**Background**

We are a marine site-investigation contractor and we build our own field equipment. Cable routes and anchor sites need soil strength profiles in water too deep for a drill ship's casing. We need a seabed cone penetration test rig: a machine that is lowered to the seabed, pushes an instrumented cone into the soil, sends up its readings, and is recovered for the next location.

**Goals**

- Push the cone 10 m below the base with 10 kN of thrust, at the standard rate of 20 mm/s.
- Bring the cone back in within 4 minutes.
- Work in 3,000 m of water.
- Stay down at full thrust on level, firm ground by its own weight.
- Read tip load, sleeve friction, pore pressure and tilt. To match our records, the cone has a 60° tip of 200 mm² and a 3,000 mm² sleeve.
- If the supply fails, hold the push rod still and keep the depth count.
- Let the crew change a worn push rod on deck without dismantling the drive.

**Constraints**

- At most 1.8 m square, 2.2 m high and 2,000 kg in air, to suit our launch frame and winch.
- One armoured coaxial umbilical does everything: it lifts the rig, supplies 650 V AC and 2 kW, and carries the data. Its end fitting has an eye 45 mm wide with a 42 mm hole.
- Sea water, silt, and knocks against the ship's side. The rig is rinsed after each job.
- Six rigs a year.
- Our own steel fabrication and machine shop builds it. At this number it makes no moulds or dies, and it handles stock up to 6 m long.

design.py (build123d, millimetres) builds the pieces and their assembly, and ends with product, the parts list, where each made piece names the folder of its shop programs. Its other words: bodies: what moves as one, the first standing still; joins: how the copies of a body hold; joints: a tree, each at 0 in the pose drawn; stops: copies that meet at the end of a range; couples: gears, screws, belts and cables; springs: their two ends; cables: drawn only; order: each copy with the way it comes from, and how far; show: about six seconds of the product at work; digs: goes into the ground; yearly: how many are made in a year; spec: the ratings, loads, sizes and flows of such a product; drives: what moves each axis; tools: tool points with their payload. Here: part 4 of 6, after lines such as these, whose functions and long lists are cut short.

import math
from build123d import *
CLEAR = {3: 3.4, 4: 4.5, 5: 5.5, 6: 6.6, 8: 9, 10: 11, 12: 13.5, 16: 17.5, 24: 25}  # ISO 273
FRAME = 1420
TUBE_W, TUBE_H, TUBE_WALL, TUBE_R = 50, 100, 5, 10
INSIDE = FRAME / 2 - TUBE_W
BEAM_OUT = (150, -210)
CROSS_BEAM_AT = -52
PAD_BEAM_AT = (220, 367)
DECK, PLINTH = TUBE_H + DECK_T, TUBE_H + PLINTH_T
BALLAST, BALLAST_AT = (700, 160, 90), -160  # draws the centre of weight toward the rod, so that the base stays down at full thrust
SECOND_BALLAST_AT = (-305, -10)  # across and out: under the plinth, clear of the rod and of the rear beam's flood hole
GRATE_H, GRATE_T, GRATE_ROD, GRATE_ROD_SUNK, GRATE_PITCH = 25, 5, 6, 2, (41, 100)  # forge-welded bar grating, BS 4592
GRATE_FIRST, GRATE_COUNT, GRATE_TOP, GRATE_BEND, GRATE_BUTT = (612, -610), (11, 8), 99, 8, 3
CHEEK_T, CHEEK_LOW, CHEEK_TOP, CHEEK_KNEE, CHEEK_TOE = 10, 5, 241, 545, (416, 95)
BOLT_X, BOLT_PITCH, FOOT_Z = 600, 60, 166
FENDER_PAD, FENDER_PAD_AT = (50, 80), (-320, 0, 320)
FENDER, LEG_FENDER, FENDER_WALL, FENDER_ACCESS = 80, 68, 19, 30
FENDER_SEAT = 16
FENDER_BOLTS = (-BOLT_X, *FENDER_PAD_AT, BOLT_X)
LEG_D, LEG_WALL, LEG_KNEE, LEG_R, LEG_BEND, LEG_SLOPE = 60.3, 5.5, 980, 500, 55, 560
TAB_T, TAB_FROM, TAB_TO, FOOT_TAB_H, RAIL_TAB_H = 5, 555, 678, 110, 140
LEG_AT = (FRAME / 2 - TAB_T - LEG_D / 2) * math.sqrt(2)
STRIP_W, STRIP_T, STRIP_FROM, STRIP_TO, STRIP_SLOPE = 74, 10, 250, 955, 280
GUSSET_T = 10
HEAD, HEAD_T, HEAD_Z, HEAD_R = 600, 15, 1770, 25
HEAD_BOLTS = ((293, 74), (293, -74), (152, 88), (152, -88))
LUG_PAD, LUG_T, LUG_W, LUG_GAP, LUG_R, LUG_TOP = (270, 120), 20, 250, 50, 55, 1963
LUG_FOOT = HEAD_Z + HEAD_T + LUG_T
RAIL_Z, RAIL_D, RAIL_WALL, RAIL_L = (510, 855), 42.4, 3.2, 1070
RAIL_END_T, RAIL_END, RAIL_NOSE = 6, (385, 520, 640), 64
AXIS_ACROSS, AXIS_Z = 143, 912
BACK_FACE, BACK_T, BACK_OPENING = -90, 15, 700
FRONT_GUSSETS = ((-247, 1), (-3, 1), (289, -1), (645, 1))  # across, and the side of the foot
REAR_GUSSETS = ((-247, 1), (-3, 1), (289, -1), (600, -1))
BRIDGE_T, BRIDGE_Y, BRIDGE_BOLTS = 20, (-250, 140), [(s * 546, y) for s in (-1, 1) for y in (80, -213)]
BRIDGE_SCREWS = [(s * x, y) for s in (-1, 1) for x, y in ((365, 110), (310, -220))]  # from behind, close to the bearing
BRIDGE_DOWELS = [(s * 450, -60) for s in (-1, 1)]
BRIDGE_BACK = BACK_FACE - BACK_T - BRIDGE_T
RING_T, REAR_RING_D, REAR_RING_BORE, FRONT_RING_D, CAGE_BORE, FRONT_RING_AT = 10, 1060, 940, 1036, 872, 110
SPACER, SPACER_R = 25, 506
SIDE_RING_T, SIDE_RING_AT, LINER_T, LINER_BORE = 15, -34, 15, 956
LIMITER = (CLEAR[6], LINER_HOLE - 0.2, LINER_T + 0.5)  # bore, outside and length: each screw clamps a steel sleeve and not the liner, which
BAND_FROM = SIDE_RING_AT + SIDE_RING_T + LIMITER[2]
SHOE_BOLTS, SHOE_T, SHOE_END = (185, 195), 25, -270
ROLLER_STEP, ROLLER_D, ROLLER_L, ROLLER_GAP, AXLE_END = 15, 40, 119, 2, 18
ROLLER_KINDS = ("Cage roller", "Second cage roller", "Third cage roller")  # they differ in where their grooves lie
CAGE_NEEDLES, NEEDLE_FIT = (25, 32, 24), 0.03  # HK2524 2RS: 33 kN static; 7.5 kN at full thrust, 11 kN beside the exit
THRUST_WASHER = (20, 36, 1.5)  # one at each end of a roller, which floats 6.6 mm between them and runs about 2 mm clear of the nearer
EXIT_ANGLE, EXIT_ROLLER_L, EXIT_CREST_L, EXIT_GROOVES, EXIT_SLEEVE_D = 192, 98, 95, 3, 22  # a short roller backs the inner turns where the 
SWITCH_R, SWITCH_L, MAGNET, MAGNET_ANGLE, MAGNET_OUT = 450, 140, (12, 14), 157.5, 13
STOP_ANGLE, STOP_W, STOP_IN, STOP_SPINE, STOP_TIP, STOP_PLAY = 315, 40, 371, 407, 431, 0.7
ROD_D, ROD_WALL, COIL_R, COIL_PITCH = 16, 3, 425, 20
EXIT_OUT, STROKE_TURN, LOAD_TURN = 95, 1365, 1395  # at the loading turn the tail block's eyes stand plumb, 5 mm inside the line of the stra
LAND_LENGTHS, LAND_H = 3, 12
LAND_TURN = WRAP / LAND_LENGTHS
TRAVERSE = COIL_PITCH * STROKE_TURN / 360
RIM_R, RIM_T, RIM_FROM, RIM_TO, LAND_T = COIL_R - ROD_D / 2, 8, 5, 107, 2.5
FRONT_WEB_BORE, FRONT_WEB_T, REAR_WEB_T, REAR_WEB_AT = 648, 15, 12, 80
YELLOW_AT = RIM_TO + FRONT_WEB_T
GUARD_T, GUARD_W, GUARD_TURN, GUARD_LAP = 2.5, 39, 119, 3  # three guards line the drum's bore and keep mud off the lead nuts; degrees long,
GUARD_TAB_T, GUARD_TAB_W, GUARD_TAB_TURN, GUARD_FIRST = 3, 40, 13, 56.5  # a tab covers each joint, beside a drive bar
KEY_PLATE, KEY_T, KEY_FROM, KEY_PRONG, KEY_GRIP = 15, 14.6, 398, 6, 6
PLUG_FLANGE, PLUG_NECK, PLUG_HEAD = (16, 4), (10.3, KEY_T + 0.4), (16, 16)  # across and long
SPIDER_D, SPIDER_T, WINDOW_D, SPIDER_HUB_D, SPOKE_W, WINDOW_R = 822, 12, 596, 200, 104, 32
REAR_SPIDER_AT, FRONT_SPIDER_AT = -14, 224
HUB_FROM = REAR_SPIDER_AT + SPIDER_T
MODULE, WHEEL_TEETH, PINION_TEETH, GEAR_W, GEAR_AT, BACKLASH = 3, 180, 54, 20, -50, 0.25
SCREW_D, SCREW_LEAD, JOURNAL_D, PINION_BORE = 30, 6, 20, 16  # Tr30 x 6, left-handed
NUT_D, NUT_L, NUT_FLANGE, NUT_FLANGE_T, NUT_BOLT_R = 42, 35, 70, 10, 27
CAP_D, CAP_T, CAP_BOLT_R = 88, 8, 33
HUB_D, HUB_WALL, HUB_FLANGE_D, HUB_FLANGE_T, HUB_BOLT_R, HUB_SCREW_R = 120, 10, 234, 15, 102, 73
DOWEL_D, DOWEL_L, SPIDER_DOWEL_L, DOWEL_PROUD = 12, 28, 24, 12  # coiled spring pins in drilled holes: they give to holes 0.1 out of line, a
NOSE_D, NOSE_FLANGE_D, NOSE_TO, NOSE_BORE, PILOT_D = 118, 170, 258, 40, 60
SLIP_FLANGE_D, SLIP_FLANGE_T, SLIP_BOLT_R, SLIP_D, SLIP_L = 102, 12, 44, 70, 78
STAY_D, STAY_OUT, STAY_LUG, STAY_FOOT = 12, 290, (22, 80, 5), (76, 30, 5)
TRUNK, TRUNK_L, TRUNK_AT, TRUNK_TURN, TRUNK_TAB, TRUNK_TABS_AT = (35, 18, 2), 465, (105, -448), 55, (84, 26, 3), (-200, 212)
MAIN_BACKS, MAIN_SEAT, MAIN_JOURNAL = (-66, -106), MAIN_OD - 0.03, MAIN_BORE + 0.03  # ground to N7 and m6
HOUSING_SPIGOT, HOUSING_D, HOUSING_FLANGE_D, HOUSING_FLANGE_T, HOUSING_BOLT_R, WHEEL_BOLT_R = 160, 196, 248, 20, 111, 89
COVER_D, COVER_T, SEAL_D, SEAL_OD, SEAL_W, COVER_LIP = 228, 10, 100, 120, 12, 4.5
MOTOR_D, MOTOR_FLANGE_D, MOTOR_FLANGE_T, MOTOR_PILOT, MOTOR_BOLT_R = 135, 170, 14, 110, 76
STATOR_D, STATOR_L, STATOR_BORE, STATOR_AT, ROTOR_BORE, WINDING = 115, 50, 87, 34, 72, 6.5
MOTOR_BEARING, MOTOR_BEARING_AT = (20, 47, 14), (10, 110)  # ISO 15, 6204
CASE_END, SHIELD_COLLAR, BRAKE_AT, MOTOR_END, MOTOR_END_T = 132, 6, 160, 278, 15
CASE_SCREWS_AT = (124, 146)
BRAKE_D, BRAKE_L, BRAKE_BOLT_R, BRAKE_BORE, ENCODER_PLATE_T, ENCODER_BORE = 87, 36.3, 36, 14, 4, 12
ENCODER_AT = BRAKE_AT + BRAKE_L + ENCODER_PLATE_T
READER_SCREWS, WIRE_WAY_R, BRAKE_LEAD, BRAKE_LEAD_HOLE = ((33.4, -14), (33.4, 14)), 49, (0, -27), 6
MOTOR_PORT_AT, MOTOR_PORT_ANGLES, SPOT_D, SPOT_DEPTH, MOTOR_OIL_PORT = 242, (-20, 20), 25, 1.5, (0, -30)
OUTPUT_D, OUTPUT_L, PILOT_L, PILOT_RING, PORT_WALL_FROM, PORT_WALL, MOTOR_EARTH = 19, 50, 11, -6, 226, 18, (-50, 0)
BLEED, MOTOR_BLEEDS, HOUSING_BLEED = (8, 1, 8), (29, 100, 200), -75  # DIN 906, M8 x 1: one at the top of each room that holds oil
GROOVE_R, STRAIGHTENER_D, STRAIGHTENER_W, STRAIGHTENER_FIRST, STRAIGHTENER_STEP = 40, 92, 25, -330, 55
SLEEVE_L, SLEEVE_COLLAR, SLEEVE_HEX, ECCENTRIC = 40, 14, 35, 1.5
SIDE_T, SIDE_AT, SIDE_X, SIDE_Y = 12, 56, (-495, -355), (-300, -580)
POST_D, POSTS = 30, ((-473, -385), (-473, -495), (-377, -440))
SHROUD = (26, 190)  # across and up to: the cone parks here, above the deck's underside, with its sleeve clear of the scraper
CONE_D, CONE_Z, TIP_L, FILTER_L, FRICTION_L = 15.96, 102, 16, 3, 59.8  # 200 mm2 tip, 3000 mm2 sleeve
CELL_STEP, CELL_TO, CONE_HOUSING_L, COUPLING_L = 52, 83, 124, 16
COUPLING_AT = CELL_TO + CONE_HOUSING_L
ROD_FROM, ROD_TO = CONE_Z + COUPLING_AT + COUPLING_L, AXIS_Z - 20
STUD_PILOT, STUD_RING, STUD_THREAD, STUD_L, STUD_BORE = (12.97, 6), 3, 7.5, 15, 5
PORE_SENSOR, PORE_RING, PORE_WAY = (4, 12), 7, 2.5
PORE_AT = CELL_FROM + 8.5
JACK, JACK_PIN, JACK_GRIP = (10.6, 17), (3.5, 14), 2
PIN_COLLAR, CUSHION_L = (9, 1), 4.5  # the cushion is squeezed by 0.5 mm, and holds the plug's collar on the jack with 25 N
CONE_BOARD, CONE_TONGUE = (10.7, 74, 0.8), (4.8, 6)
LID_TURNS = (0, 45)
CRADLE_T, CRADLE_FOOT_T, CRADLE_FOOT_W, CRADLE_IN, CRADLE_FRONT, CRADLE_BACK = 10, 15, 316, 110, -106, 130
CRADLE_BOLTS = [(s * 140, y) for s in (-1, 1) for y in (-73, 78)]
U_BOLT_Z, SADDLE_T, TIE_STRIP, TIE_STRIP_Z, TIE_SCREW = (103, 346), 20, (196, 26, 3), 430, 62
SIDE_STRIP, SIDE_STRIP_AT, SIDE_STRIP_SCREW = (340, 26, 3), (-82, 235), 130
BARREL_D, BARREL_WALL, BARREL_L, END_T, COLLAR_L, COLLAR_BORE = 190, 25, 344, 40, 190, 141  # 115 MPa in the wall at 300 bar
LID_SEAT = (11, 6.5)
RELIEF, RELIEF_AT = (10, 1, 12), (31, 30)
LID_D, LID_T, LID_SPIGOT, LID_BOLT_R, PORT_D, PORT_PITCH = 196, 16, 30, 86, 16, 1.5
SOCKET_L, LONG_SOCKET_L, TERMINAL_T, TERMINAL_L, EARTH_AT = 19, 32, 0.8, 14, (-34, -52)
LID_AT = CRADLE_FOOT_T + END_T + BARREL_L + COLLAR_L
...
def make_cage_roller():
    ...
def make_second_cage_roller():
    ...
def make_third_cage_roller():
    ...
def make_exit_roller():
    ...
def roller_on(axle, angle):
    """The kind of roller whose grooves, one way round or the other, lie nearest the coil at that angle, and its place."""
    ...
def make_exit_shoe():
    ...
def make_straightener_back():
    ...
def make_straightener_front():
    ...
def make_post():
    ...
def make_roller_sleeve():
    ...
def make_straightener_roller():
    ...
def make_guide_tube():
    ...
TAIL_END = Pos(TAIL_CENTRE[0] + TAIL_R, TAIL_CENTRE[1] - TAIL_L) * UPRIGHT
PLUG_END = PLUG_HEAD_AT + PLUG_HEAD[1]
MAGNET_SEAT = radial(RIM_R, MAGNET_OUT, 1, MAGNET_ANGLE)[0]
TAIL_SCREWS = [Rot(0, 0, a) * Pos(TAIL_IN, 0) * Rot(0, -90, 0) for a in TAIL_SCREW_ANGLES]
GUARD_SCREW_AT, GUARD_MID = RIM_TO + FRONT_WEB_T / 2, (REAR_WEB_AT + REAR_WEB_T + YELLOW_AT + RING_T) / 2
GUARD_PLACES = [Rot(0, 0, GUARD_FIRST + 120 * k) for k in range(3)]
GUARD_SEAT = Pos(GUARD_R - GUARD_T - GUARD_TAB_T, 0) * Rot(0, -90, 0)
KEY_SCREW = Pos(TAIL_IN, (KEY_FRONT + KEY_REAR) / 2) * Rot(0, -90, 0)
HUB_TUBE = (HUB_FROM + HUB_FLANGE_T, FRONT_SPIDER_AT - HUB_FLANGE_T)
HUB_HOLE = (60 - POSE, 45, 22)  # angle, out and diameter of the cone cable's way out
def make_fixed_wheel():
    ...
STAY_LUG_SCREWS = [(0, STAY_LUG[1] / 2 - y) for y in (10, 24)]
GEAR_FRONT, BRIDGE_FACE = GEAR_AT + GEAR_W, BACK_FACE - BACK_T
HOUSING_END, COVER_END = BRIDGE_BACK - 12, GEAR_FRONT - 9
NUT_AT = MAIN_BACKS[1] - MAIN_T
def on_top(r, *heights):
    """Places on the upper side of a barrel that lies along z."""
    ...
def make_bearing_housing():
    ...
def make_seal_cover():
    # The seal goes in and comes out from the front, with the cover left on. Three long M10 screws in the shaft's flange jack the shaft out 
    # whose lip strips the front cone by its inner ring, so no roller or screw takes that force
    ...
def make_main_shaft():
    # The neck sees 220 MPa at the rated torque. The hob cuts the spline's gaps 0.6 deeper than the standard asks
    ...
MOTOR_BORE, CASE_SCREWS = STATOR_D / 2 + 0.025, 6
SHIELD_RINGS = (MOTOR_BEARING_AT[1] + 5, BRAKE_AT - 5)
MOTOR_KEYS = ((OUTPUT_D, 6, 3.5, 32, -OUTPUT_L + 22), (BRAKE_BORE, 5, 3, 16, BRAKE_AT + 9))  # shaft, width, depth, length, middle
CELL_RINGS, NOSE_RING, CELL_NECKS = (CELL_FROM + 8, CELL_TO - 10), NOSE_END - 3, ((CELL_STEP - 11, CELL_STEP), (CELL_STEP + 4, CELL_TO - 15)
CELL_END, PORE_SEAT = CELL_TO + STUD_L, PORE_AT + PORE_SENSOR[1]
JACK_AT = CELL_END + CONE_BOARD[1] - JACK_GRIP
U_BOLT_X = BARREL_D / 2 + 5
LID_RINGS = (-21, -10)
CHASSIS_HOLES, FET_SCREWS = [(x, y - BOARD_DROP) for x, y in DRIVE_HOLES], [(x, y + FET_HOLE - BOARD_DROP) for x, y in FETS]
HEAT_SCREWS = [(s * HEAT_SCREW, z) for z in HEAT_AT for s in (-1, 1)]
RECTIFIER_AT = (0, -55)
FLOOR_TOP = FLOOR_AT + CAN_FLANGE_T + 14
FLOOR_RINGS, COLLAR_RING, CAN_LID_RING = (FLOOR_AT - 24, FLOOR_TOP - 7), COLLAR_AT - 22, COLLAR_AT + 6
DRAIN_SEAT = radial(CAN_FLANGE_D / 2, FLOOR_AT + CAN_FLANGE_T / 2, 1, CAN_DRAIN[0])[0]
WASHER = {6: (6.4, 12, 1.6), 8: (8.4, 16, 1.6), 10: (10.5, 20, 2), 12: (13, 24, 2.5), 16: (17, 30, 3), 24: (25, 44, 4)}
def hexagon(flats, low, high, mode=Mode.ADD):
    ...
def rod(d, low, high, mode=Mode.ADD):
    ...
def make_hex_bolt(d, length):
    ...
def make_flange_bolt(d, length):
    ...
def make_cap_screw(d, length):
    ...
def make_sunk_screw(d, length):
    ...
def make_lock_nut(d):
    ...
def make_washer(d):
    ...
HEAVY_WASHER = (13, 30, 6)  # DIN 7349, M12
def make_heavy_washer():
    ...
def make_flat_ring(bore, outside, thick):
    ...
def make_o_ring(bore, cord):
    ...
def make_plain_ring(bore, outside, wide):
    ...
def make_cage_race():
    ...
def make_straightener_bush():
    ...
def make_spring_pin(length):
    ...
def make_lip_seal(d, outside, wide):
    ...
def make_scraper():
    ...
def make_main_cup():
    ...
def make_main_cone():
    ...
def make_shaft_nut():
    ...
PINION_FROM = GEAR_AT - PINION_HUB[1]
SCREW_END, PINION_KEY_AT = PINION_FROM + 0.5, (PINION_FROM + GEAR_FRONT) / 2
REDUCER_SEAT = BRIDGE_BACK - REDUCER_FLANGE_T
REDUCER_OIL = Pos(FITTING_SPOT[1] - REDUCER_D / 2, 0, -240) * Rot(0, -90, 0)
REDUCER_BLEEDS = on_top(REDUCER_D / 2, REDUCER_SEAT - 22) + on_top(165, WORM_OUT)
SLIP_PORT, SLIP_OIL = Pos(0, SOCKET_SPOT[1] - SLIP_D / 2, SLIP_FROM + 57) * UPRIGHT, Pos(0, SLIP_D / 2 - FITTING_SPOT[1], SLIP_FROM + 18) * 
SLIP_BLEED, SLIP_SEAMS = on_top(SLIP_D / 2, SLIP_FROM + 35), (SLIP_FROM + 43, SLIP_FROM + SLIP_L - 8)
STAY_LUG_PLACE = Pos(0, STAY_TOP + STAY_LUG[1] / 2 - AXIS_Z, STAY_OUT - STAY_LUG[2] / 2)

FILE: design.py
def make_locking_sleeve(d, high, plug_d, plug_h):
    nose, low, seat = SOCKET_NOSE
    with BuildPart() as sleeve:
        revolve(section((nose / 2, low), (d / 2, low, 1), (d / 2, low + high, 2), (plug_d / 2, low + high), (plug_d / 2, seat), (nose / 2, seat)), Axis.Z)
        with Locations((0, 0, low + 0.4 * high)):
            with PolarLocations(0.58 * d, 10):
                Cylinder(0.11 * d, high, align=UP, mode=Mode.SUBTRACT)
    return sleeve.part


ELBOW_H, ELBOW_L, ELBOW_R = 30, 34, 14


def make_hose_elbow():
    with BuildLine(Plane.XZ) as line:
        FilletPolyline((0, 0), (0, ELBOW_H), (ELBOW_L, ELBOW_H), radius=ELBOW_R)
    with BuildPart() as elbow:
        rod(10, -12, 14)
        hexagon(14, 0, 8)
        rod(5, -12, 14, Mode.SUBTRACT)
        sweep(annulus(8, 5), line.wire())
    return elbow.part


def make_hose_tee():
    with BuildPart() as tee:
        rod(10, -LONG_SOCKET_L, ELBOW_H + 5)
        hexagon(14, 0, 8)
        with Locations(*[Pos(0, 0, ELBOW_H) * Rot(0, 0, a) * Rot(0, 90, 0) for a in (0, 90)]):
            Cylinder(4, ELBOW_L, align=UP)
            Cylinder(2.5, ELBOW_L, align=UP, mode=Mode.SUBTRACT)
        rod(5, -LONG_SOCKET_L, ELBOW_H, Mode.SUBTRACT)
    return tee.part


def make_drain_cock():
    with BuildPart() as cock:  # its capped outlet points to -x; drawn without its thread's taper
        rod(BLEED[0], -BLEED[2], 2)
        with Locations((0, 0, 2)):
            Box(12, 12, 13, align=UP)
        with BuildSketch(Plane.YZ.offset(-6)):
            with Locations((0, 8.5)):
                RegularPolygon(11 / 2, 6, major_radius=False)
        extrude(amount=-9)
        with Locations(Pos(-15, 0, 8.5) * Rot(0, -90, 0)):
            Cylinder(4, 11, align=UP)
    return cock.part


def make_fill_valve():
    with BuildPart() as valve:
        revolve(section((0, -LONG_SOCKET_L), (PORT_D / 2, -LONG_SOCKET_L), (PORT_D / 2, 0), (24, 0), (24, 14, 1), (10, 14), (10, 40), (6, 42), (6, 66, 1), (0, 66)), Axis.Z)
        hexagon(24, 14, 30)
        hexagon(15, 50, 58)
    return valve.part


def make_pressure_sensor():
    with BuildPart() as sensor:
        rod(PORT_D, -SOCKET_L, 0)
        hexagon(22, 0, 10)
        rod(19, 10, 32)
    return sensor.part


def make_penetrator():
    with BuildPart() as gland:  # its O-ring lies in a groove under the flange; its tapered boot leads the rod into the tail block's eyes
        revolve(section((0, -8), (4, -8, 0.5), (4, 0), (4.55, 0), (4.55, 1.15), (6.55, 1.15), (6.55, 0), (7.5, 0), (7.5, 3), (5, 3), (5, 8), (7.5, 8), (3.5, 24), (0, 24)), Axis.Z)
        hexagon(12, 3, 8)
    return gland.part


def make_reed_switch():
    with BuildPart() as switch:
        rod(12, -SWITCH_L, 0)
    return switch.part


def make_switch_nut():
    with BuildPart() as nut:
        hexagon(18, 0, 6)
        rod(12, 0, 6, Mode.SUBTRACT)
    return nut.part


def make_altimeter():
    with BuildPart() as sounder:
        revolve(section((0, -60), (25, -60, 2), (25, 0), (44, 0), (44, 8, 1), (25, 8), (25, 100, 2), (0, 100)), Axis.Z)
        drill(on(circle_of(36, 3), 8), CLEAR[5], 8)
        drill([Pos(0, 0, 100)], PORT_D, SOCKET_L + 3)
    return sounder.part


def make_anode():
    with BuildPart() as anode:
        Box(2 * ANODE_BOLT + 36, 30, ANODE_STRAP, align=UP)
        with BuildSketch():
            RectangleRounded(2 * ANODE_BOLT - 44, 70, 15)
        extrude(amount=32, taper=10)
        drill(on([(s * ANODE_BOLT, 0) for s in (-1, 1)], ANODE_STRAP), CLEAR[6], ANODE_STRAP)
    return anode.part


U_BOLT_END = CRADLE_FRONT - CRADLE_T - 20


def make_u_bolt():
    with BuildPart() as bolt:
        with BuildLine() as line:
            Line((U_BOLT_X, U_BOLT_END), (U_BOLT_X, 0))
            CenterArc((0, 0), U_BOLT_X, 0, 180)
            Line((-U_BOLT_X, 0), (-U_BOLT_X, U_BOLT_END))
        with BuildSketch(Plane.XZ.offset(-U_BOLT_END)):
            with Locations((U_BOLT_X, 0)):
                Circle(5)
        sweep(path=line.wire())
    return bolt.part


def make_standoff():
    with BuildPart() as standoff:
        hexagon(5.5, 0, STANDOFF_L)
        rod(3, -6, 0)
        rod(3, STANDOFF_L - 7, STANDOFF_L, Mode.SUBTRACT)
    return standoff.part


def make_rectifier():
    with BuildPart() as bridge:
        Box(29, 29, 11, align=UP)
        with GridLocations(20, 20, 2, 2):
            Box(6.3, 0.8, 22, align=UP)
        rod(5, 0, 11, Mode.SUBTRACT)
    return bridge.part


def make_toroid():
    outside, bore, high = TOROID
    with BuildPart() as toroid:  # with its potted centre
        revolve(section((5.5, 0.01), (bore / 2, 0.01), (bore / 2, 0), (outside / 2, 0, 10), (outside / 2, high, 10), (5.5, high)), Axis.Z)
    return toroid.part


def make_filter():
    return pipe(CONE_D, CONE_D / 2 - 5, FILTER_L)


def make_gauges():
    return pipe(9.5, 0.23, 6)


def make_leg_fender():
    with BuildPart() as fender:
        sweep(Pos(LEG_AT + STRIP_OFF, 0, STRIP_FROM) * fender_section(LEG_FENDER), leg_line(STRIP_OFF, STRIP_FROM, STRIP_SLOPE))
        fender_holes(LEG_FENDER_SEATS, FENDER_SEAT, 8)
    return fender.part

# ---- Where every copy stands

def within(frames, *places):
    return [frame * place for frame in frames for place in places]


def raised(places, z):
    return [p * Pos(0, 0, z) for p in places]


def behind(places, grip):
    """The far ends of bolts that pass through `grip`."""
    return [p * Pos(0, 0, -grip) * FLIP for p in places]


def washed(d, places):
    return raised(places, WASHER[d][2])


def facing(origin, x_dir, z_dir):
    return Location(Plane(origin, x_dir=x_dir, z_dir=z_dir))


def both_ends(off, thick, z=0):
    """A plate at the right and at the left end of the front side."""
    return Pos(0, -off, z) * UPRIGHT, Pos(0, -off - thick, z) * Rot(0, 0, 180) * UPRIGHT


def side_bolts(off, heights):
    return [Pos(x, -off, z + s * BOLT_PITCH / 2) * UPRIGHT for z in heights for x in (BOLT_X, -BOLT_X) for s in (-1, 1)]


def roof(side):
    """The plane through a leg's slope and its neighbour's."""
    along = Vector(-sin(LEG_BEND), 0, cos(LEG_BEND))
    return facing(SLOPE.position, along, along.cross(Vector(-1, side, 0))) * Pos(0, 0, -TAB_T / 2)


def gusset_at(across, out, way):
    return STAND * Pos(across, -out, PLINTH) * Rot(0, 0, -90 * way) * Pos(0, GUSSET_T / 2) * UPRIGHT


def keyed(d, depth, z):
    return facing((d / 2 - depth, 0, z), (0, 0, 1), (1, 0, 0))


def drum(*places):
    return within([DRUM], *places)


def in_lengths(turn, count):
    return drum(*[Rot(0, 0, k * turn) * Pos(0, 0, COIL_PITCH * k * turn / 360) for k in range(count)])


def carousel(*places):
    return within([CAROUSEL], *places)


def motor(*places):
    return within([MOTOR], *places)


def can(*places):
    return within([CAN], *places)


def cone(*heights):
    return [CONE * Pos(0, 0, z) for z in heights]


HALF, MID_TUBE, BEAM_FACE = FRAME / 2, TUBE_H / 2, BEAM_OUT[0] + TUBE_W / 2
RAILED, LUG = SIDES[2:], Rot(0, 0, 45)
CHEEK_SEATS, RAIL_SEATS = within(SIDES, *side_bolts(HALF + CHEEK_T, [FOOT_Z])), within(RAILED, *side_bolts(HALF + RAIL_END_T, RAIL_Z))
HEAD_SEATS, LUG_SEAT = within(LEGS, *on(HEAD_BOLTS, HEAD_Z + HEAD_T)), [LUG * Pos(0, LUG_GAP / 2 + LUG_T, LUG_TOP - LUG_R) * Rot(-90, 0, 0)]
FOOT_SEATS, BRIDGE_SEATS = on(FOOT_SCREWS, PLINTH + GUSSET_T) + drum(*on(FLANGE_SCREWS, BACK_FACE + GUSSET_T)), drum(*on(BRIDGE_BOLTS, BACK_FACE))
RING_FACE, SIDE_RING_FACE, SPIDER_FACE = FRONT_RING_AT + RING_T, SIDE_RING_AT + SIDE_RING_T, FRONT_SPIDER_AT + SPIDER_T
RING_SEATS, DRUM_SEATS = drum(*on(SPACERS + SHOE_SCREWS, RING_FACE)), carousel(*on(DRUM_BOLTS, YELLOW_AT + 2 * RING_T))
SLEEVE_SEATS = drum(*on(SLEEVE_BOLTS, SIDE_AT + 2 * SIDE_T + SLEEVE_L))
BAR_SEATS = carousel(*on(BARS, SPIDER_FACE), *under(BARS, REAR_SPIDER_AT))
SCREW_FRAMES = carousel(*[p * Rot(0, 0, 180 / PINION_TEETH) for p in SCREW_PLACES])
CRADLE_SEATS = within(CRADLES, *on(CRADLE_BOLTS, CRADLE_FOOT_T))
U_BOLT_SEATS = within(CRADLES, *[Pos(s * U_BOLT_X, CRADLE_FRONT - CRADLE_T, z) * UPRIGHT for z in U_BOLT_Z for s in (-1, 1)])
BRACKET_SEATS = can(*[Pos(x, CAN_TO_CRADLE - CRADLE_T, z) * UPRIGHT for x, z in BRACKET_BOLTS])
CRADLE_SIDES = [facing((x, 0, 0), (0, 1, 0), (1, 0, 0)) for x in (-CRADLE_IN - CRADLE_T, CRADLE_IN)]
SIDE_STRIP_PLACE = CRADLES[0] * CRADLE_SIDES[1] * Pos(*SIDE_STRIP_AT, CRADLE_T) * Rot(0, 0, 90)
LIDS = [cradle * Pos(0, 0, LID_AT) * Rot(0, 0, turn) for cradle, turn in zip(CRADLES, LID_TURNS)]
CHASSIS_FACES = within(LIDS, Pos(0, CHASSIS_AT, -LID_SPIGOT) * UPRIGHT)
BOARDS = within(CHASSIS_FACES, Pos(0, -BOARD_DROP, STANDOFF_L))
ALTIMETER = Pos(*plan(*ALTIMETER_AT), PLINTH)
CONTROL_PORTS, DRIVE_PORTS = (within([lid], *on([PORTS[k] for k in used], LID_T)) for lid, used in zip(LIDS, PORT_ORDERS))
CAN_SOCKETS, MOTOR_SOCKETS = can(*on(CAN_PORTS, CAN_TOP)), motor(*raised(MOTOR_PORTS, -SPOT_DEPTH))
LARGE_PORTS = [*[ports[k] for ports in (CONTROL_PORTS, DRIVE_PORTS) for k in (0, 3, 4)], MOTOR_SOCKETS[0], *CAN_SOCKETS]
SMALL_PORTS = [*CONTROL_PORTS[1:3], DRIVE_PORTS[1], MOTOR_SOCKETS[1], DRUM * SLIP_PORT, ALTIMETER * Pos(0, 0, 100)]
EARTH_SEATS = [CHASSIS_FACES[1] * Pos(*EARTH_AT), MOTOR * Pos(*MOTOR_EARTH, BRAKE_AT), *can(*under([CAN_EARTH], CAN_LID_UNDER))]
FUSE_PLACE, COUPLER_PLACE = can(*under((FUSE_AT, COUPLER_AT), CAN_LID_UNDER))
SWITCH_TIPS = (MAGNET_OUT, MAGNET_OUT + TRAVERSE + 16)  # each contact, 8 behind its tip, lies beyond the magnet's last pass and is deaf to the pass before
ROLLERS = [roller_on(axle, a) for axle, a in zip(AXLES, ROLLER_ANGLES)] + [("Exit roller", AXLES[-1] * Pos(0, 0, EXIT_ROLLER_AT))]
ROLLER_PLACES, AXLE_PLACES, TAIL_PLUG = drum(*[place for _, place in ROLLERS]), drum(*AXLES), TAIL * TAIL_END
ROLLER_LENGTHS, FRONT_RACES = ([usual] * len(ROLLER_ANGLES) + [last] for usual, last in ((ROLLER_L, EXIT_ROLLER_L), (RACE_AT, EXIT_RACE_AT)))
SPACER_SEATS, SPIDER_SEATS = drum(*under(SPACERS, BRIDGE_FACE)), carousel(*on(HUB_BOLTS, HUB_TUBE[0]))
STANDOFFS = within(CHASSIS_FACES[:1], *on(CHASSIS_HOLES[:len(BOARD_HOLES)], 0)) + within(CHASSIS_FACES[1:], *on(CHASSIS_HOLES, 0))
HEAT_BLOCKS = [LIDS[1] * Pos(0, 0, z - LID_SPIGOT - HEAT_T / 2) for z in HEAT_AT]
ELBOWS = [DRUM * SLIP_OIL * Rot(0, 0, -20), MOTOR * Pos(*MOTOR_OIL_PORT, MOTOR_END) * Rot(0, 0, -90)]
TEES = [CAN * Pos(*CAN_OIL_PORT, CAN_TOP) * Rot(0, 0, -10), DRUM * REDUCER_OIL * Rot(0, 0, 180)]

AT = {
    "Frame side": within(SIDES, Pos(0, TUBE_W / 2 - HALF, MID_TUBE)),
    "Plinth beam": [Pos(*plan(out=out, x=0), MID_TUBE) * STAND for out in BEAM_OUT],
    "Cross beam": [STAND * Pos(CROSS_BEAM_AT, -BEAM_FACE - TUBES["cross_beam"][0] / 2, MID_TUBE) * Rot(0, 0, -90)],
    "Pad beam": [STAND * Pos(PAD_BEAM_AT[0] - TUBES["pad_beam"][0] / 2, -PAD_BEAM_AT[1], MID_TUBE)],
    "Pad side": [STAND * Pos(PAD_BEAM_AT[0], -BEAM_FACE - TUBES["pad_side"][0] / 2, MID_TUBE) * Rot(0, 0, -90)],
    "Deck plate": [Pos(0, 0, TUBE_H)], "Plinth": [Pos(0, 0, TUBE_H)], "Stay pad": [Pos(0, 0, TUBE_H)],
    "Grating": [Pos(0, 0, GRATE_TOP - GRATE_H / 2)], "Edge band": [Pos(0, 0, GRATE_TOP - GRATE_H / 2)],
    "Ballast": [Pos(BALLAST_AT, -INSIDE, TUBE_H), STAND * Pos(SECOND_BALLAST_AT[0], -SECOND_BALLAST_AT[1], TUBE_H)],
    "Long cheek": within(SIDES[::2], *both_ends(HALF, CHEEK_T)), "Short cheek": within(SIDES[1::2], *both_ends(HALF, CHEEK_T)),
    "Fender pad": within(SIDES, *[Pos(x, -HALF, MID_TUBE) * UPRIGHT for x in FENDER_PAD_AT]),
    "Base fender": within(SIDES, Pos(0, -HALF - CHEEK_T, MID_TUBE) * UPRIGHT),
    "Base fender bolt": within(SIDES, *[Pos(x, -HALF - CHEEK_T - FENDER_WALL, MID_TUBE) * UPRIGHT for x in FENDER_BOLTS]),

    "Leg": LEGS, "Leg fender": LEGS, "Leg fender bolt": within(LEGS, *raised(LEG_FENDER_SEATS, FENDER_SEAT)),
    "Leg strip": within(LEGS, facing((LEG_AT + LEG_D / 2, 0, 0), (0, 0, 1), (1, 0, 0))), "Slope strip": within(LEGS, SLOPE * Pos(0, 0, LEG_D / 2)),
    "Foot tab": [p for k in range(4) for p in (SIDES[k] * both_ends(HALF - TAB_T, TAB_T, FOOT_Z)[0], SIDES[(k + 1) % 4] * both_ends(HALF - TAB_T, TAB_T, FOOT_Z)[1])],
    "Rail tab": [p for k in range(4) for z in RAIL_Z for p in (SIDES[k] * both_ends(HALF - TAB_T, TAB_T, z)[0], SIDES[(k + 1) % 4] * both_ends(HALF - TAB_T, TAB_T, z)[1])],
    "Roof tab": within(LEGS, roof(1), roof(-1)),
    "Head fin": within(LEGS, Pos(0, GUSSET_T / 2) * UPRIGHT),
    "Head wing": within(LEGS, *[SLOPE * turn * Pos(0, 0, -GUSSET_T / 2) for turn in (Pos(), FLIP)]),
    "Leg pad": raised(LEGS, HEAD_Z - GUSSET_T), "Head plate": [Pos(0, 0, HEAD_Z)], "Lug pad": [LUG * Pos(0, 0, HEAD_Z + HEAD_T)],
    "Lug cheek": [LUG * Pos(0, y, LUG_FOOT) * UPRIGHT for y in (-LUG_GAP / 2, LUG_GAP / 2 + LUG_T)], "Lug sleeve": behind(LUG_SEAT, LUG_T + 0.25),
    "Lug washer": LUG_SEAT + behind(LUG_SEAT, LUG_GAP + 2 * LUG_T), "Lug bolt": washed(24, LUG_SEAT), "Lug nut": washed(24, behind(LUG_SEAT, LUG_GAP + 2 * LUG_T)),
    "Head washer": HEAD_SEATS, "Head bolt": washed(12, HEAD_SEATS), "Head nut": behind(HEAD_SEATS, HEAD_T + GUSSET_T),
    "Cheek washer": CHEEK_SEATS, "Cheek bolt": washed(16, CHEEK_SEATS), "Cheek nut": behind(CHEEK_SEATS, CHEEK_T + TAB_T),
    "Rail": within(RAILED, *[Pos(-RAIL_L / 2, -HALF - RAIL_END_T / 2, z) * Rot(0, 90, 0) for z in RAIL_Z]),
    "Rail end": within(RAILED, *[p for z in RAIL_Z for p in both_ends(HALF, RAIL_END_T, z)]),
    "Rail washer": RAIL_SEATS, "Rail bolt": washed(16, RAIL_SEATS), "Rail nut": behind(RAIL_SEATS, RAIL_END_T + TAB_T),

    "Back plate": drum(Pos(0, 0, BRIDGE_FACE)),
    "Gusset": [gusset_at(across, BACK_FACE, 1) for across, _ in FRONT_GUSSETS[:3]] + [gusset_at(across, BRIDGE_FACE, -1) for across, _ in REAR_GUSSETS],
    "Tall gusset": [gusset_at(FRONT_GUSSETS[3][0], BACK_FACE, 1)], "Gusset foot": FEET,
    "Gusset flange": drum(Pos(FLANGE_ACROSS, PLINTH + GUSSET_T - AXIS_Z, BACK_FACE) * Rot(0, 0, 90)),
    "Foot bolt": FOOT_SEATS,

    "Anode": drum(*under(ANODES_AT, BRIDGE_FACE)), "Anode bolt": drum(*under(ANODE_SCREWS, BRIDGE_FACE - ANODE_STRAP)),
    "Bridge": drum(Pos(0, 0, BRIDGE_BACK)), "Bridge screw": drum(*under(BRIDGE_SCREWS, BRIDGE_BACK)), "Bridge dowel": drum(*on(BRIDGE_DOWELS + HOUSING_DOWELS, BRIDGE_FACE + DOWEL_PROUD - DOWEL_L)),
    "Bridge washer": BRIDGE_SEATS, "Bridge bolt": washed(16, BRIDGE_SEATS), "Bridge nut": behind(BRIDGE_SEATS, BACK_T + BRIDGE_T),
    "Rear ring": drum(Pos(0, 0, BACK_FACE)), "Side ring": drum(Pos(0, 0, SIDE_RING_AT)), "Band liner": drum(Pos(0, 0, SIDE_RING_FACE)),
    "Compression limiter": drum(*on(BAND_REAR, SIDE_RING_FACE)), "Band": drum(Pos(0, 0, BAND_FROM)), "Front ring": drum(Pos(0, 0, FRONT_RING_AT)),
    "Spacer": drum(*[Rot(0, 0, 60 * k) * Pos(SPACER_R, 0, BACK_FACE + RING_T) for k in range(6)]),
    "Spacer washer": SPACER_SEATS, "Spacer screw": raised(SPACER_SEATS, HEAVY_WASHER[2]), "Side ring screw": drum(*radial(SPACER_R + SPACER / 2, SIDE_RING_AT + SIDE_RING_T / 2, 6)),
    "Ring washer": RING_SEATS, "Ring bolt": washed(10, RING_SEATS[:6]), "Shoe bolt": washed(10, RING_SEATS[6:]),
    "Band rear screw": drum(*under(BAND_REAR, SIDE_RING_AT)), "Band front screw": drum(*on(BAND_FRONT, RING_FACE)),
    **{name: drum(*[place for kind, place in ROLLERS if kind == name]) for name in (*ROLLER_KINDS, "Exit roller")},
    "Cage axle": AXLE_PLACES[:-1], "Exit axle": AXLE_PLACES[-1:], "Exit collar": AXLE_PLACES[-1:],
    "Cage race": [axle * end for axle, front in zip(AXLE_PLACES, FRONT_RACES) for end in (FLIP * Pos(0, 0, RACE_AT), Pos(0, 0, front))],
    "Thrust washer": within(AXLE_PLACES, FLIP * Pos(0, 0, WASHER_AT), Pos(0, 0, WASHER_AT))[:-1],
    "Cage needles": [roller * turn * Pos(0, 0, long / 2 - ROLLER_SEAT_L) for roller, long in zip(ROLLER_PLACES, ROLLER_LENGTHS) for turn in (FLIP, Pos())],
    "Stop tooth": drum(*[Rot(0, 0, a) * Pos(0, 0, SIDE_RING_FACE) for a in TEETH_AT]),
    "Reed switch": drum(*[Pos(*at, z) for at, z in zip(SWITCHES, SWITCH_TIPS)]), "Switch nut": drum(*on(SWITCHES, SIDE_RING_FACE)),
    "Exit shoe": drum(Pos(0, 0, FRONT_RING_AT - SHOE_T)),

    "Post": drum(*on(POSTS, BACK_FACE)), "Post bolt": drum(*under(POSTS, BRIDGE_FACE), *on(POSTS, SIDE_AT + SIDE_T)),
    "Straightener back": drum(Pos(0, 0, SIDE_AT)), "Straightener front": drum(Pos(0, 0, SIDE_AT + SIDE_T + SLEEVE_L)),
    "Roller sleeve": drum(*on(STRAIGHTENER, SIDE_AT + SIDE_T)), "Straightener roller": drum(*on(STRAIGHTENER, EXIT_OUT)),
    "Straightener bush": drum(*on(STRAIGHTENER, EXIT_OUT - STRAIGHTENER_W / 2)),
    "Sleeve bolt": SLEEVE_SEATS, "Sleeve nut": behind(SLEEVE_SEATS, 2 * SIDE_T + SLEEVE_L),
    "Guide tube": [Pos(*ROD_AT) * STAND], "Scraper": [Pos(*ROD_AT, SHROUD[1])], "Guide screw": on(GUIDE_SCREWS, PLINTH + 12),

    "Bearing housing": [DRUM], "Housing screw": drum(*on(HOUSING_SCREWS, BRIDGE_FACE + HOUSING_FLANGE_T)), "Housing O-ring": drum(Pos(0, 0, HOUSING_END + 6)),
    "Main cup": drum(Pos(0, 0, MAIN_BACKS[0]), Pos(0, 0, MAIN_BACKS[1]) * FLIP), "Main cone": drum(Pos(0, 0, MAIN_BACKS[0]), Pos(0, 0, MAIN_BACKS[1]) * FLIP),
    "Fixed wheel": carousel(Pos(0, 0, GEAR_AT)), "Seal cover": [CAROUSEL], "Wheel screw": carousel(*on(WHEEL_SCREWS, GEAR_FRONT + COVER_T)),
    "Cover O-ring": drum(Pos(0, 0, COVER_END + 4.5)), "Main seal": drum(Pos(0, 0, GEAR_FRONT + COVER_T) * FLIP),
    "Main shaft": [CAROUSEL], "Shaft nut": carousel(Pos(0, 0, NUT_AT) * FLIP),
    "Reducer case": [DRUM], "Reducer output": [CAROUSEL], "Reducer worm": [MOTOR], "Reducer screw": drum(*under(REDUCER_SCREWS, REDUCER_SEAT)),
    "Bleed plug": drum(*on_top(HOUSING_D / 2, HOUSING_BLEED), *REDUCER_BLEEDS) + motor(*on_top(MOTOR_D / 2, *MOTOR_BLEEDS)) + drum(*SLIP_BLEED),

    "Motor case": [MOTOR], "Motor shaft": [MOTOR], "Bearing shield": [MOTOR], "Motor cover": [MOTOR], "Motor seal": [MOTOR],
    "Motor screw": motor(*on(MOTOR_SCREWS, MOTOR_FLANGE_T)), "Case screw": motor(*[p for z in CASE_SCREWS_AT for p in radial(MOTOR_D / 2, z, CASE_SCREWS, 30)]),
    "Stator": motor(Pos(0, 0, STATOR_AT)), "End winding": motor(Pos(0, 0, STATOR_AT) * FLIP, Pos(0, 0, STATOR_AT + STATOR_L)), "Rotor": motor(Pos(0, 0, STATOR_AT - 2)),
    "Motor bearing inner": motor(*[Pos(0, 0, z) for z in MOTOR_BEARING_AT]), "Motor bearing outer": motor(*[Pos(0, 0, z) for z in MOTOR_BEARING_AT]),
    "Shield O-ring": motor(*[Pos(0, 0, z) for z in SHIELD_RINGS]),
    "Pilot O-ring": motor(Pos(0, 0, PILOT_RING)), "Earth terminal": EARTH_SEATS, "Earth screw": raised(EARTH_SEATS, TERMINAL_T),
    "Output key": motor(keyed(*MOTOR_KEYS[0][::2])), "Brake key": motor(keyed(*MOTOR_KEYS[1][::2])),
    "Brake body": motor(Pos(0, 0, BRAKE_AT)), "Brake disc": motor(Pos(0, 0, BRAKE_AT)), "Brake screw": motor(*on(BRAKE_SCREWS, ENCODER_AT)),
    "Encoder plate": motor(Pos(0, 0, BRAKE_AT + BRAKE_L)), "Encoder ring": motor(Pos(0, 0, ENCODER_AT)), "Encoder reader": motor(Pos(0, 0, ENCODER_AT)),
    "Reader screw": motor(*on(READER_SCREWS, ENCODER_AT + 6.8)), "Encoder set screw": motor(*radial(11, ENCODER_AT + 14, 1)),

    "Drum rim": drum(Pos(0, 0, RIM_FROM)), "Tail land": [DRUM], "Groove land": in_lengths(LAND_TURN, LAND_LENGTHS), "Rod coil": [DRUM], "Stop bar": drum(Rot(0, 0, STOP_ANGLE)), "Magnet": drum(MAGNET_SEAT),
    "Tail block": [TAIL], "Tail screw": within([TAIL], *TAIL_SCREWS), "Tail key": raised([TAIL_PLUG], PLUG_FLANGE[1] + (PLUG_NECK[1] - KEY_T) / 2), "Key screw": [TAIL * KEY_SCREW],
    "Tail plug": [TAIL_PLUG], "Penetrator": raised([TAIL_PLUG], PLUG_END), "Penetrator O-ring": raised([TAIL_PLUG], PLUG_END + 0.575),
    "Front web": carousel(Pos(0, 0, RIM_TO)), "Rear web": carousel(Pos(0, 0, REAR_WEB_AT)), "Guide bush": carousel(*on(BARS, 0)),
    "Nut guard": carousel(*raised(GUARD_PLACES, GUARD_MID - GUARD_W / 2)), "Guard tab": carousel(*raised(GUARD_PLACES, GUARD_SCREW_AT - GUARD_TAB_W / 2)),
    "Guard screw": carousel(*within(raised(GUARD_PLACES, GUARD_SCREW_AT), GUARD_SEAT)),
    "Yellow ring": carousel(Pos(0, 0, YELLOW_AT)), "Drum flange": carousel(Pos(0, 0, YELLOW_AT + RING_T)),
    "Drum washer": DRUM_SEATS, "Drum bolt": washed(10, DRUM_SEATS),
    "Lead nut": carousel(*raised(SCREW_PLACES, REAR_WEB_AT)), "Lead nut screw": carousel(*under(NUT_SCREWS, REAR_WEB_AT - NUT_FLANGE_T)),
    "Lead screw": SCREW_FRAMES, "Pinion": raised(SCREW_FRAMES, GEAR_AT), "Pinion key": within(SCREW_FRAMES, keyed(PINION_BORE, 3, PINION_KEY_AT)),
    "Pinion washer": within(SCREW_FRAMES, Pos(0, 0, PINION_FROM) * FLIP), "Pinion screw": within(SCREW_FRAMES, Pos(0, 0, PINION_FROM - 2) * FLIP),
    "Rear spider": carousel(Pos(0, 0, REAR_SPIDER_AT)), "Front spider": carousel(Pos(0, 0, FRONT_SPIDER_AT)),
    "Rear screw bush": carousel(*on(SCREWS, HUB_FROM)), "Front screw bush": carousel(*under(SCREWS, FRONT_SPIDER_AT)),
    "Drive bar": carousel(*on(BARS, 0)), "Bar washer": BAR_SEATS, "Bar bolt": raised(BAR_SEATS, HEAVY_WASHER[2]),
    "Shaft cap": carousel(*raised(SCREW_PLACES, SPIDER_FACE)), "Cap screw": carousel(*on(CAP_SCREWS, SPIDER_FACE + CAP_T)),
    "Hub flange": [CAROUSEL], "Hub tube": carousel(Pos(0, 0, HUB_TUBE[0])), "Hub nose": [CAROUSEL],
    "Spider washer": SPIDER_SEATS, "Spider screw": washed(10, SPIDER_SEATS), "Hub screw": carousel(*on(HUB_SCREWS, HUB_TUBE[0])), "Nose screw": carousel(*on(NOSE_SCREWS, SPIDER_FACE)),
    "Hub dowel": carousel(*on(DOWELS, HUB_FROM + DOWEL_PROUD - DOWEL_L)), "Spider dowel": carousel(*on(SPIDER_DOWELS, REAR_SPIDER_AT)), "Drive pin": carousel(*on(DRIVE_PINS, FRONT_SPIDER_AT)),
    "Hub grommet": carousel(*radial(HUB_D / 2, HUB_HOLE[1], 1, HUB_HOLE[0])),
    "Slip ring rotor": [CAROUSEL], "Slip ring case": [DRUM], "Slip ring screw": carousel(*on(SLIP_SCREWS, NOSE_TO + SLIP_FLANGE_T)),
    "Stay foot": [STAY_PLACE], "Stay": raised([STAY_PLACE], STAY_FOOT[2]), "Stay lug": drum(STAY_LUG_PLACE),
    "Stay screw": within([STAY_PLACE], *on(STAY_SCREWS, STAY_FOOT[2])) + within(drum(STAY_LUG_PLACE), *on(STAY_LUG_SCREWS, STAY_LUG[2])),
    "Trunk": raised([TRUNK_PLACE], TRUNK_TAB[2] + TRUNK[1] / 2), "Trunk tab": TRUNK_TABS, "Trunk screw": TRUNK_SCREWS,

    "Rod": [Pos(*ROD_AT, ROD_FROM)], "Rod coupling": cone(0), "Cone housing": cone(0), "Load cell": cone(0), "Friction sleeve": cone(0), "Cone tip": cone(0),
    "Filter": cone(TIP_L), "Strain gauges": cone(*[neck[1] - 10 for neck in CELL_NECKS]), "Pore pressure sensor": cone(PORE_AT), "Sensor O-ring": cone(PORE_AT + PORE_RING),
    "Seal collar": cone(0), "Collar O-ring": cone(NOSE_RING), "Sleeve front O-ring": cone(CELL_RINGS[0]), "Sleeve rear O-ring": cone(CELL_RINGS[1]),
    "Cone O-ring": cone(CELL_TO + STUD_RING, COUPLING_AT - STUD_RING, COUPLING_AT + COUPLING_L + STUD_RING) + raised([TAIL_PLUG], -STUD_RING),
    "Cone board": [CONE * Pos(0, CONE_BOARD[2] / 2, CELL_END + CONE_BOARD[1] / 2) * UPRIGHT], "Cone jack": cone(JACK_AT),
    "Rod plug": cone(JACK_AT + JACK[1]), "Plug cushion": cone(JACK_AT + JACK[1] + PIN_COLLAR[1]),

    "Cradle foot": CRADLES, "Cradle side": within(CRADLES, CRADLE_SIDES[0]), "Strip side": [CRADLES[0] * CRADLE_SIDES[1]], "Bracket side": [CRADLES[1] * CRADLE_SIDES[1]],
    "Side strip": [SIDE_STRIP_PLACE], "Side strip screw": within([SIDE_STRIP_PLACE], *[Pos(s * SIDE_STRIP_SCREW, 0, SIDE_STRIP[2]) for s in (-1, 1)]),
    "Cradle front": within(CRADLES, Pos(0, CRADLE_FRONT) * UPRIGHT), "Cradle washer": CRADLE_SEATS, "Bracket washer": BRACKET_SEATS, "U-bolt washer": U_BOLT_SEATS,
    "Cradle bolt": washed(8, CRADLE_SEATS), "Bracket bolt": washed(8, BRACKET_SEATS), "U-bolt nut": washed(10, U_BOLT_SEATS),
    "Tie strip": within(CRADLES, Pos(0, CRADLE_FRONT - CRADLE_T, TIE_STRIP_Z) * UPRIGHT),
    "Tie screw": within(CRADLES, *[Pos(s * TIE_SCREW, CRADLE_FRONT - CRADLE_T - TIE_STRIP[2], TIE_STRIP_Z) * UPRIGHT for s in (-1, 1)]),
    "Saddle": within(CRADLES, *[Pos(0, 0, z - SADDLE_T / 2) for z in U_BOLT_Z]), "U-bolt": within(CRADLES, *[Pos(0, 0, z) for z in U_BOLT_Z]),
    "Canister end": raised(CRADLES, CRADLE_FOOT_T), "Canister barrel": raised(CRADLES, CRADLE_FOOT_T + END_T), "Canister collar": raised(LIDS, -COLLAR_L),
    "Canister lid": LIDS, "Lid O-ring": within(LIDS, *[Pos(0, 0, z) for z in LID_RINGS]), "Lid screw": within(LIDS, *on(LID_SCREWS, LID_T - LID_SEAT[1])),
    "Chassis": raised(LIDS, -LID_SPIGOT), "Chassis screw": within(LIDS, *under(CHASSIS_SCREWS, -LID_SPIGOT - CHASSIS_T)),
    "Standoff": STANDOFFS, "Board screw": raised(STANDOFFS, STANDOFF_L + BOARD[2]), "Relief valve": within(LIDS, Pos(*RELIEF_AT, LID_T)),
    "Transistor": within(BOARDS[1:], *on(FETS, -STANDOFF_L)), "Transistor screw": within(CHASSIS_FACES[1:], *on(FET_SCREWS, FET[2])),
    "Heat block": HEAT_BLOCKS, "Gap pad": HEAT_BLOCKS, "Heat block screw": within(CHASSIS_FACES[1:], *on(HEAT_SCREWS, 0)),
    "Control board": BOARDS[:1], "Drive board": BOARDS[1:],
    "Rectifier": [CHASSIS_FACES[1] * Pos(*RECTIFIER_AT)], "Rectifier screw": [CHASSIS_FACES[1] * Pos(*RECTIFIER_AT, 11)],

    "Bracket ring": can(Pos(0, 0, -CRADLE_T)), "Bracket back": can(Pos(0, CAN_TO_CRADLE) * UPRIGHT),
    "Compensator body": [CAN], "Piston": [CAN], "Level rod": [CAN], "Can floor": [CAN], "Can barrel": [CAN], "Can collar": [CAN], "Can lid": [CAN],
    "Earth plate": can(Pos(0, 0, CAN_LID_UNDER)), "Drain cock": can(DRAIN_SEAT),
    "Compensator spring": can(Pos(0, 0, CUP_FLOOR)), "Piston O-ring": can(Pos(0, 0, PISTON_AT + PISTON_T / 2)),
    "Throat O-ring": can(Pos(0, 0, FLOOR_RINGS[0]), Pos(0, 0, CAN_LID_RING)), "Barrel O-ring": can(Pos(0, 0, FLOOR_RINGS[1]), Pos(0, 0, COLLAR_RING)),
    "Can foot screw": can(*on(CAN_FEET, CAN_FLANGE_T)), "Can floor screw": can(*radial(CAN_D / 2, CAN_RADIAL_AT[0], CAN_SCREWS, 180 / CAN_SCREWS)),
    "Can barrel screw": can(*on(CAN_BOLTS, FLOOR_AT + 2 * CAN_FLANGE_T)), "Can collar screw": can(*radial(CAN_D / 2, CAN_RADIAL_AT[1], CAN_SCREWS, 180 / CAN_SCREWS)),
    "Can lid screw": can(*on(CAN_BOLTS, CAN_TOP)),
    "Transformer": can(*[Pos(0, 0, FLOOR_TOP + k * TOROID[2]) for k in range(2)]), "Transformer bolt": can(Pos(0, 0, FLOOR_TOP + 2 * TOROID[2])),
    "Fuse holder": [FUSE_PLACE], "Line coupler": [COUPLER_PLACE], "Unit screw": can(*under(UNIT_SCREWS, CAN_LID_UNDER - 3)),
    "Hose tee": TEES, "Fill valve": can(Pos(*CAN_BLEED, CAN_TOP)), "Hose elbow": ELBOWS,

    "Altimeter": [ALTIMETER], "Altimeter screw": on(ALTIMETER_SCREWS, PLINTH + 8), "Depth sensor": [DRIVE_PORTS[2]],
    "Power socket": LARGE_PORTS[:-2], "Long socket": CAN_SOCKETS, "Power plug": LARGE_PORTS, "Power sleeve": LARGE_PORTS,
    "Signal socket": SMALL_PORTS, "Signal plug": SMALL_PORTS, "Signal sleeve": SMALL_PORTS,
}

if __name__ == "__main__":
    assembly = Compound(children=[
        *(AT["Frame side"] * make_frame_side()),  # Frame side
        *(AT["Plinth beam"] * make_plinth_beam()),  # Plinth beam
        *(AT["Cross beam"] * make_cross_beam()),  # Cross beam
        *(AT["Pad beam"] * make_pad_beam()),  # Pad beam
        *(AT["Pad side"] * make_pad_side()),  # Pad side
        *(AT["Deck plate"] * make_deck_plate()),  # Deck plate
        *(AT["Plinth"] * make_plinth()),  # Plinth
        *(AT["Stay pad"] * make_stay_pad()),  # Stay pad
        *(AT["Grating"] * make_grating()),  # Grating
        *(AT["Edge band"] * make_edge_band()),  # Edge band
        *(AT["Ballast"] * make_ballast()),  # Ballast
        *(AT["Long cheek"] * make_long_cheek()),  # Long cheek
        *(AT["Short cheek"] * make_short_cheek()),  # Short cheek
        *(AT["Fender pad"] * make_fender_pad()),  # Fender pad
        *(AT["Base fender"] * make_base_fender()),  # Base fender
        *(AT["Base fender bolt"] * make_flange_bolt(10, 30)),  # Base fender bolt
        *(AT["Leg"] * make_leg()),  # Leg
        *(AT["Leg fender"] * make_leg_fender()),  # Leg fender
        *(AT["Leg fender bolt"] * make_flange_bolt(8, 25)),  # Leg fender bolt
        *(AT["Leg strip"] * make_leg_strip()),  # Leg strip

        *(AT["Slope strip"] * make_slope_strip()),  # Slope strip
        *(AT["Foot tab"] * make_foot_tab()),  # Foot tab
        *(AT["Rail tab"] * make_rail_tab()),  # Rail tab
        *(AT["Roof tab"] * make_roof_tab()),  # Roof tab
        *(AT["Head fin"] * make_head_fin()),  # Head fin
        *(AT["Head wing"] * make_head_wing()),  # Head wing
        *(AT["Leg pad"] * make_leg_pad()),  # Leg pad
        *(AT["Head plate"] * make_head_plate()),  # Head plate
        *(AT["Lug pad"] * make_lug_pad()),  # Lug pad
        *(AT["Lug cheek"] * make_lug_cheek()),  # Lug cheek
        *(AT["Lug sleeve"] * make_lug_sleeve()),  # Lug sleeve
        *(AT["Lug washer"] * make_washer(24)),  # Lug washer
        *(AT["Lug bolt"] * make_hex_bolt(24, 130)),  # Lug bolt
        *(AT["Lug nut"] * make_lock_nut(24)),  # Lug nut
        *(AT["Head washer"] * make_washer(12)),  # Head washer
        *(AT["Head bolt"] * make_hex_bolt(12, 45)),  # Head bolt
        *(AT["Head nut"] * make_lock_nut(12)),  # Head nut
        *(AT["Cheek washer"] * make_washer(16)),  # Cheek washer
        *(AT["Cheek bolt"] * make_hex_bolt(16, 40)),  # Cheek bolt
        *(AT["Cheek nut"] * make_lock_nut(16)),  # Cheek nut
        *(AT["Rail"] * make_rail()),  # Rail
        *(AT["Rail end"] * make_rail_end()),  # Rail end
        *(AT["Rail washer"] * make_washer(16)),  # Rail washer
        *(AT["Rail bolt"] * make_hex_bolt(16, 40)),  # Rail bolt
        *(AT["Rail nut"] * make_lock_nut(16)),  # Rail nut
        *(AT["Back plate"] * make_back_plate()),  # Back plate
        *(AT["Gusset"] * make_gusset()),  # Gusset
        *(AT["Tall gusset"] * make_tall_gusset()),  # Tall gusset
        *(AT["Gusset foot"] * make_gusset_foot()),  # Gusset foot
        *(AT["Gusset flange"] * make_gusset_flange()),  # Gusset flange
        *(AT["Foot bolt"] * make_hex_bolt(12, 25)),  # Foot bolt
        *(AT["Anode"] * make_anode()),  # Anode
        *(AT["Anode bolt"] * make_hex_bolt(6, 12)),  # Anode bolt
        *(AT["Bridge"] * make_bridge()),  # Bridge
        *(AT["Bridge washer"] * make_washer(16)),  # Bridge washer
        *(AT["Bridge bolt"] * make_hex_bolt(16, 60)),  # Bridge bolt
        *(AT["Bridge nut"] * make_lock_nut(16)),  # Bridge nut
        *(AT["Bridge screw"] * make_hex_bolt(16, 35)),  # Bridge screw
        *(AT["Bridge dowel"] * make_spring_pin(DOWEL_L)),  # Bridge dowel
        *(AT["Rear ring"] * make_rear_ring()),  # Rear ring
        *(AT["Side ring"] * make_side_ring()),  # Side ring
        *(AT["Band liner"] * make_band_liner()),  # Band liner
        *(AT["Compression limiter"] * make_flat_ring(*LIMITER)),  # Compression limiter
        *(AT["Band"] * make_band()),  # Band
        *(AT["Front ring"] * make_front_ring()),  # Front ring
        *(AT["Spacer"] * make_spacer()),  # Spacer
        *(AT["Spacer washer"] * make_heavy_washer()),  # Spacer washer
        *(AT["Spacer screw"] * make_cap_screw(12, 25)),  # Spacer screw
        *(AT["Side ring screw"] * make_hex_bolt(8, 35)),  # Side ring screw
        *(AT["Ring washer"] * make_washer(10)),  # Ring washer
        *(AT["Ring bolt"] * make_hex_bolt(10, 25)),  # Ring bolt
        *(AT["Shoe bolt"] * make_hex_bolt(10, 35)),  # Shoe bolt
        *(AT["Band rear screw"] * make_cap_screw(6, 40)),  # Band rear screw
        *(AT["Band front screw"] * make_sunk_screw(6, 16)),  # Band front screw
        *(AT["Cage roller"] * make_cage_roller()),  # Cage roller
        *(AT["Second cage roller"] * make_second_cage_roller()),  # Second cage roller
        *(AT["Third cage roller"] * make_third_cage_roller()),  # Third cage roller
        *(AT["Exit roller"] * make_exit_roller()),  # Exit roller
        *(AT["Cage axle"] * make_cage_axle()),  # Cage axle
        *(AT["Exit axle"] * make_exit_axle()),  # Exit axle
        *(AT["Exit collar"] * make_exit_collar()),  # Exit collar
        *(AT["Thrust washer"] * make_flat_ring(*THRUST_WASHER)),  # Thrust washer
        *(AT["Cage race"] * make_cage_race()),  # Cage race
        *(AT["Stop tooth"] * make_stop_tooth()),  # Stop tooth
        *(AT["Cage needles"] * make_plain_ring(*CAGE_NEEDLES)),  # Cage needles
        *(AT["Reed switch"] * make_reed_switch()),  # Reed switch
        *(AT["Switch nut"] * make_switch_nut()),  # Switch nut
        *(AT["Exit shoe"] * make_exit_shoe()),  # Exit shoe
        *(AT["Post"] * make_post()),  # Post
        *(AT["Post bolt"] * make_hex_bolt(12, 30)),  # Post bolt
        *(AT["Straightener back"] * make_straightener_back()),  # Straightener back
        *(AT["Straightener front"] * make_straightener_front()),  # Straightener front
        *(AT["Roller sleeve"] * make_roller_sleeve()),  # Roller sleeve
        *(AT["Straightener roller"] * make_straightener_roller()),  # Straightener roller
        *(AT["Straightener bush"] * make_straightener_bush()),  # Straightener bush
        *(AT["Sleeve bolt"] * make_hex_bolt(12, 80)),  # Sleeve bolt
        *(AT["Sleeve nut"] * make_lock_nut(12)),  # Sleeve nut
        *(AT["Guide tube"] * make_guide_tube()),  # Guide tube
        *(AT["Scraper"] * make_scraper()),  # Scraper
        *(AT["Guide screw"] * make_cap_screw(5, 25)),  # Guide screw
        *(AT["Bearing housing"] * make_bearing_housing()),  # Bearing housing
        *(AT["Housing screw"] * make_cap_screw(12, 35)),  # Housing screw
        *(AT["Housing O-ring"] * make_o_ring(155, 3)),  # Housing O-ring
        *(AT["Main cup"] * make_main_cup()),  # Main cup
        *(AT["Main cone"] * make_main_cone()),  # Main cone
        *(AT["Fixed wheel"] * make_fixed_wheel()),  # Fixed wheel
        *(AT["Seal cover"] * make_seal_cover()),  # Seal cover
        *(AT["Wheel screw"] * make_sunk_screw(8, 45)),  # Wheel screw
        *(AT["Cover O-ring"] * make_o_ring(135, 3)),  # Cover O-ring
        *(AT["Main seal"] * make_lip_seal(SEAL_D, SEAL_OD, SEAL_W)),  # Main seal
        *(AT["Main shaft"] * make_main_shaft()),  # Main shaft
        *(AT["Shaft nut"] * make_shaft_nut()),  # Shaft nut
